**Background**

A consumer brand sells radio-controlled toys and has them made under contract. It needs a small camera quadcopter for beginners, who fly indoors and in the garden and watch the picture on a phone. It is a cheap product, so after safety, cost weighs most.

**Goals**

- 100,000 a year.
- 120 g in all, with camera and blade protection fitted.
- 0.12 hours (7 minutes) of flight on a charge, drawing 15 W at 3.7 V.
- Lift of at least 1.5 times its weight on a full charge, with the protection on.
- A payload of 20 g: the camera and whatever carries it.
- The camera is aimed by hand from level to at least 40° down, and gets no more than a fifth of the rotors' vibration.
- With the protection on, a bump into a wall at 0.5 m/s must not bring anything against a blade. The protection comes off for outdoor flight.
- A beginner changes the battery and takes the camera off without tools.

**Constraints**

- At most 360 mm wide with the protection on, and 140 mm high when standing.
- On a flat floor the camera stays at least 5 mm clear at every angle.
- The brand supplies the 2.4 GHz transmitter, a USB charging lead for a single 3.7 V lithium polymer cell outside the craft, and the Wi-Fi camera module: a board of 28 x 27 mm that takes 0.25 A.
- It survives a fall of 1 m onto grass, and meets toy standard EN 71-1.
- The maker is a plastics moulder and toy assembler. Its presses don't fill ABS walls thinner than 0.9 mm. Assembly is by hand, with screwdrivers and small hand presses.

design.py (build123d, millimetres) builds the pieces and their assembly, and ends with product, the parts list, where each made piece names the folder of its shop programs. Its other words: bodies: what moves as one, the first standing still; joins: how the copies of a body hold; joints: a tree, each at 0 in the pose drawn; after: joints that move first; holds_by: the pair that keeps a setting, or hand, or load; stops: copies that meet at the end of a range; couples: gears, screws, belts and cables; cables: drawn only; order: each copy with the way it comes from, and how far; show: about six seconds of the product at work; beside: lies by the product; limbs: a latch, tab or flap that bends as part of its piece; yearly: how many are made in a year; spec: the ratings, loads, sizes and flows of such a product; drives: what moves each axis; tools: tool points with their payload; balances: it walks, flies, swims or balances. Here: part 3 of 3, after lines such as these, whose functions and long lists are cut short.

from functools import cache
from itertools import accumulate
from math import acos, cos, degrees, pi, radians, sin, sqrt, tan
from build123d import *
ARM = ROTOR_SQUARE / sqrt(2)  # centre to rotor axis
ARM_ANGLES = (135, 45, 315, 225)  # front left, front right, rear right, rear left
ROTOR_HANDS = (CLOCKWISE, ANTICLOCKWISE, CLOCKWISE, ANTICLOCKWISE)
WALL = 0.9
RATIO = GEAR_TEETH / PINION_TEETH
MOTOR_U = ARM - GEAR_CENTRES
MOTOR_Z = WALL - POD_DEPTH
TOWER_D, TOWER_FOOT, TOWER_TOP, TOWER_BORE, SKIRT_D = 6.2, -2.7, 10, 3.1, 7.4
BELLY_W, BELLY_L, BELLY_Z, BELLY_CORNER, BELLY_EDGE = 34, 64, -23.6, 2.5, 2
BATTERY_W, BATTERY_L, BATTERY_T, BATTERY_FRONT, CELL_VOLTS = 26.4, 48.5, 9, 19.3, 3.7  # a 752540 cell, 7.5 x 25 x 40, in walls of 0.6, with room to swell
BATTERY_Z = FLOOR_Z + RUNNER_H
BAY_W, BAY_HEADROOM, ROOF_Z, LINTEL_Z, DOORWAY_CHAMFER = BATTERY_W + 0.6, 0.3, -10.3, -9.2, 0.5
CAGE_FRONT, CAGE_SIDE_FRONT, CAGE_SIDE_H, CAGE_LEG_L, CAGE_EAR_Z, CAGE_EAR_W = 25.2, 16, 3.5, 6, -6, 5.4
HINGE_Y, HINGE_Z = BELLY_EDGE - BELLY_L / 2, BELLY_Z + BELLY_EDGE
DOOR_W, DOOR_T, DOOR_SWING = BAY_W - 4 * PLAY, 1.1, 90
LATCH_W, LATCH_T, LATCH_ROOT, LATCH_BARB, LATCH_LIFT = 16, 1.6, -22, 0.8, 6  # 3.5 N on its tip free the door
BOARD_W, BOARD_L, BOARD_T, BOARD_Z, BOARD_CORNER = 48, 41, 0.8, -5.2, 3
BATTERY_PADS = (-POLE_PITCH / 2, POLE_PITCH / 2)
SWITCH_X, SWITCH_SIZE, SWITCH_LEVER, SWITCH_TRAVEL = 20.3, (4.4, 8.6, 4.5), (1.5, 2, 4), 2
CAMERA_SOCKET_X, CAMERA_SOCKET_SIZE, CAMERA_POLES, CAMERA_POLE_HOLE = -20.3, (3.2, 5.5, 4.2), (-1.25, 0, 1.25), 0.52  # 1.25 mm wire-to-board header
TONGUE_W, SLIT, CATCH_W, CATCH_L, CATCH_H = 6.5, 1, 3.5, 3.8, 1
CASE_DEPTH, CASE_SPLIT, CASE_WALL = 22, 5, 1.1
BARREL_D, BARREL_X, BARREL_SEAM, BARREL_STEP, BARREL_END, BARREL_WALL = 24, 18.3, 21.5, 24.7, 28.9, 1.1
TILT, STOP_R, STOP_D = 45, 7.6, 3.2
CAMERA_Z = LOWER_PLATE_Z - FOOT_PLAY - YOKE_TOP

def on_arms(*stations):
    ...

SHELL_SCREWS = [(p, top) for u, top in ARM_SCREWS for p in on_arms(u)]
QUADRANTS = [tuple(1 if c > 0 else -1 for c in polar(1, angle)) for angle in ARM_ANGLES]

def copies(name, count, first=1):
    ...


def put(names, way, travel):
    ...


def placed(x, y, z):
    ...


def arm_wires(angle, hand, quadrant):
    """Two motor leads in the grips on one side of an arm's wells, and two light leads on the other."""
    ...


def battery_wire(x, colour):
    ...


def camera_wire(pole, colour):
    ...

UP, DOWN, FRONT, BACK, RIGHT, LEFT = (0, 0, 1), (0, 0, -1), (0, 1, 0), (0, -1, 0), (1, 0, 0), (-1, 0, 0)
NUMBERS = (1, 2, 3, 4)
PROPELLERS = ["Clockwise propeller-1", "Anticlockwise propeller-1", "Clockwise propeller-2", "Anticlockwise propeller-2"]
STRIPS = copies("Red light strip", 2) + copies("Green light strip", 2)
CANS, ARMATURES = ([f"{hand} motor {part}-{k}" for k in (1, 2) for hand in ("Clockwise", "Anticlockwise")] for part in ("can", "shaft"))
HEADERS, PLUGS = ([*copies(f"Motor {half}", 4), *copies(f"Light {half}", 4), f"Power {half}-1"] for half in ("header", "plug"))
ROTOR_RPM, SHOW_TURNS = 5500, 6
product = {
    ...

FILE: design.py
    "joints": [
        *[{"name": f"rotor {k}", "type": "hinge", "on": "airframe", "moves": f"rotor {k}", "at": placed(*at, TOWER_TOP / 2), "axis": UP} for k, at in zip(NUMBERS, on_arms(ARM))],
        *[{"name": f"motor {k}", "type": "hinge", "on": "airframe", "moves": f"armature {k}", "at": placed(*at, MOTOR_Z), "axis": UP} for k, at in zip(NUMBERS, on_arms(MOTOR_U))],
        {"name": "camera tilt", "type": "hinge", "on": "airframe", "moves": "camera", "at": placed(BARREL_X, 0, CAMERA_Z), "axis": LEFT, "range": [0, TILT],
         "holds_by": ["Friction ring-1", "Yoke-1"]},
        {"name": "battery door", "type": "hinge", "on": "airframe", "moves": "door", "at": placed(0, HINGE_Y, HINGE_Z), "axis": RIGHT, "range": [0, DOOR_SWING],
         "after": {"door latch": LATCH_LIFT}, "holds_by": ["Battery door-1", "Battery cage-1"]},
        {"name": "power switch", "type": "slide", "on": "airframe", "moves": "switch", "at": placed(SWITCH_X, 0, BOARD_Z - SWITCH_SIZE[2]), "axis": BACK, "range": [0, SWITCH_TRAVEL],
         "holds_by": ["Switch lever-1", "Switch body-1"]},
    ],
    "limbs": [{"name": "door latch", "of": "Battery cage-1", "box": [[-(LATCH_W + SLIT) / 2, -BELLY_L, BATTERY_Z], [(LATCH_W + SLIT) / 2, LATCH_ROOT, CAGE_EAR_Z]],
               "at": placed(0, LATCH_ROOT, ROOF_Z + WALL / 2), "axis": LEFT, "range": [0, LATCH_LIFT]}],
    "stops": [
        *[{"joint": "camera tilt", "at": end, "between": ["Camera back-1", "Yoke-1"]} for end in (0, TILT)],
        {"joint": "battery door", "at": 0, "between": ["Battery door-1", "Battery cage-1"]},
        {"joint": "battery door", "at": DOOR_SWING, "between": ["Battery door-1", "Lower shell-1"]},
    ],
    "couples": [{"follows": f"motor {k}", "drive": f"rotor {k}", "ratio": -RATIO, "between": [f"Pinion-{k}", f"Main gear-{k}"]} for k in NUMBERS],
    # Rated is what the motor's usual 1.4 A gives through the gears. Behind 0.1 ohm of cell, contacts and board, a full cell drives 1.5 A and 5,500 rpm,
    # where a propeller lifts 52 g: on four, 1.6 times the craft's 132 g, or 1.4 times with its guards. At half charge it is 5,200 rpm and 46 g: 1.4 and 1.3 times.
    # Hovering takes 0.95 A, 3.1 mN m and 4,400 rpm, or 73 Hz; on its dampers the camera bounces at 22 Hz and gets a tenth of that vibration.
    "drives": [{"joint": f"rotor {k}", "by": motor, "rated": 0.0048, "peak": 0.005, "speed": ROTOR_RPM * 6, "brake": False} for k, *motor in zip(NUMBERS, CANS, ARMATURES)],
    "tools": [{"on": "Mount plate-2", "at": placed(0, CASE_DEPTH / 2, CAMERA_Z), "payload_kg": 0.02}],
    # Rails: VCELL, 3.7 V 7 A at full throttle, from the battery through its socket, two 1.3 mm wires and the 9 A plug to J1 of the flight board.
    #        VBAT, from VCELL through the 8 A fuse F1, which only a short circuit opens.
    #        VLOGIC, 3.7 V 40 mA, from VBAT through the slide switch SW1.
    #        VSW, 3.7 V 7 A, from VBAT through Q1, which VLOGIC turns on by Q7: switched off, it cuts every drive.
    #        +3V0, 3.0 V 40 mA, from VLOGIC through U4, for controller U1, inertial sensor U2, radio U3 and pressure sensor U5.
    #        All current returns to the cell through the 5 milliohm shunt R13, which U1 reads.
    # Motors 1 to 4: 1.6 A at most while running, from VSW, pulsed by the MOSFETs Q2 to Q5, over a plug (J2 to J5) and two wires in each arm. There are no brakes or encoders.
    # A blocked motor takes up to 5 A. U1 starts the motors on a ramp, and cuts all four when the shunt shows 1.5 A more than their pulse widths ask for 0.2 s, or 10 A at once.
    # These wires are the motors' own leads, ordered with their plugs and long enough to reach the board; they leave the can 0.9 apart
    # Light strips: 20 mA each from VSW, switched by Q6, over a plug (J6 to J9) and two wires in each arm. Camera: 0.25 A from VSW and its trigger, over its lead and plug (J10).
    "cables": [
        *[lead for arm in zip(ARM_ANGLES, ROTOR_HANDS, QUADRANTS) for lead in arm_wires(*arm)],
        *[battery_wire(*lead) for lead in zip(BATTERY_PADS, ("red", "black"))],
        *[camera_wire(pole, colour) for pole, colour in zip(CAMERA_POLES, ("red", "black", "brown"))],
    ],
    "order": [
        {"put": ["Lower shell-1"]},
        put(copies("Bush", 4), UP, 10),
        put(copies("Bush", 4, 5), DOWN, 15),
        *[step for k, *motor in zip(NUMBERS, CANS, ARMATURES) for step in (
            {"group": f"spindle {k}", "steps": [{"put": [f"Main gear-{k}"]}, put(f"Rotor shaft-{k}", UP, 15)]},
            put(f"@spindle {k}", DOWN, 35),
            {"group": f"motor {k}", "steps": [{"put": motor}, put(f"Pinion-{k}", DOWN, 10)]},
            put(f"@motor {k}", UP, 35))],
        put(copies("Propeller adapter", 4), UP, 15),
        put(copies("Light lens", 4), UP, 20),
        put(STRIPS, UP, 15),
        {"put": ["Battery door-1"], "path": [[0, 2.4, 0], [0, 0, 1.3], [0, 2, 0], [0, 0, 30]]},
        {"group": "battery", "steps": [{"put": ["Battery socket-1"]}, put(copies("Socket contact", 2), FRONT, 12), put("Battery-1", BACK, 10)]},
        put("@battery", UP, 30),  # only the socket is built in: the user slides the battery in through the open door
        {"put": ["Battery cage-1"], "path": [[0, 0, 0.7], [0, 3.2, 0], [0, 0, 30]]},
        put(copies("Cage screw", 4), UP, 15),
        {"group": "board", "steps": [{"put": ["Flight board-1"]}, put(["Switch body-1", "Switch lever-1"], DOWN, 10), put("Camera socket-1", DOWN, 10),
                                     *[put(row, UP, 10) for row in (HEADERS[:4], HEADERS[4:])], put("Antenna-1", UP, 10), put(copies("Grommet", 4), UP, 10)]},
        put("@board", UP, 30),
        put(copies("Board screw", 4), UP, 15),
        *[put(row, UP, 10) for row in (PLUGS[:4], PLUGS[4:])],  # motors, light strips and the battery's socket come with their leads and plugs on; the leads are pressed into the arms' grips
        put("Upper shell-1", UP, 40),
        put(copies("Shell screw", len(SHELL_SCREWS)), DOWN, 25),
        put(copies("Gear cover", 4), DOWN, 15),
        put(copies("Cover screw", 8), DOWN, 15),
        put(PROPELLERS, UP, 20),
        put(copies("Propeller screw", 4), UP, 15),  # the adapters' flats carry the torque; the thread that each screw forms locks it
        put(copies("Propeller cap", 4), UP, 10),
        {"group": "camera", "steps": [
            {"put": ["Camera front-1"]}, put("Lens hood-1", FRONT, 10), put("Camera module-1", BACK, 20), put("Lead relief-1", BACK, 10),
            put("Camera back-1", BACK, 20), put(copies("Camera screw", 2), BACK, 20), put("Friction ring-1", RIGHT, 10), put("Yoke-1", RIGHT, 60),
            put("Pivot screw-1", RIGHT, 15), put("Barrel cap-1", RIGHT, 10)]},
        {"group": "mount", "steps": [{"put": ["Mount plate-1"]}, put(copies("Damper", 4), DOWN, 15), put("Mount plate-2", DOWN, 15)]},
        {"put": ["@mount"], "path": [[0, 26, 0], [0, 0, -20]]},
        {"put": ["@camera"], "path": [[0, -30, 0], [0, 0, -20]]},
        put("Camera plug-1", DOWN, 20),
        put(copies("Skid", 2), DOWN, 15),
        put(copies("Skid screw", 4), DOWN, 15),
        *[put(name, UP, 50) for name in copies("Guard", 4)],
    ],
    "show": [
        {"light": True, "seconds": 0.5},
        *[{"move": {**{f"rotor {k}": hand * 360 * SHOW_TURNS * leg for k, hand in zip(NUMBERS, ROTOR_HANDS)}, "camera tilt": tilt}, "seconds": 2, "steady": True}
          for leg, tilt in ((1, 0), (2, TILT), (3, 0))],
    ],
    "spec": {"grams": 120, "volts": CELL_VOLTS, "watts": 15, "run_hours": 0.12},
}
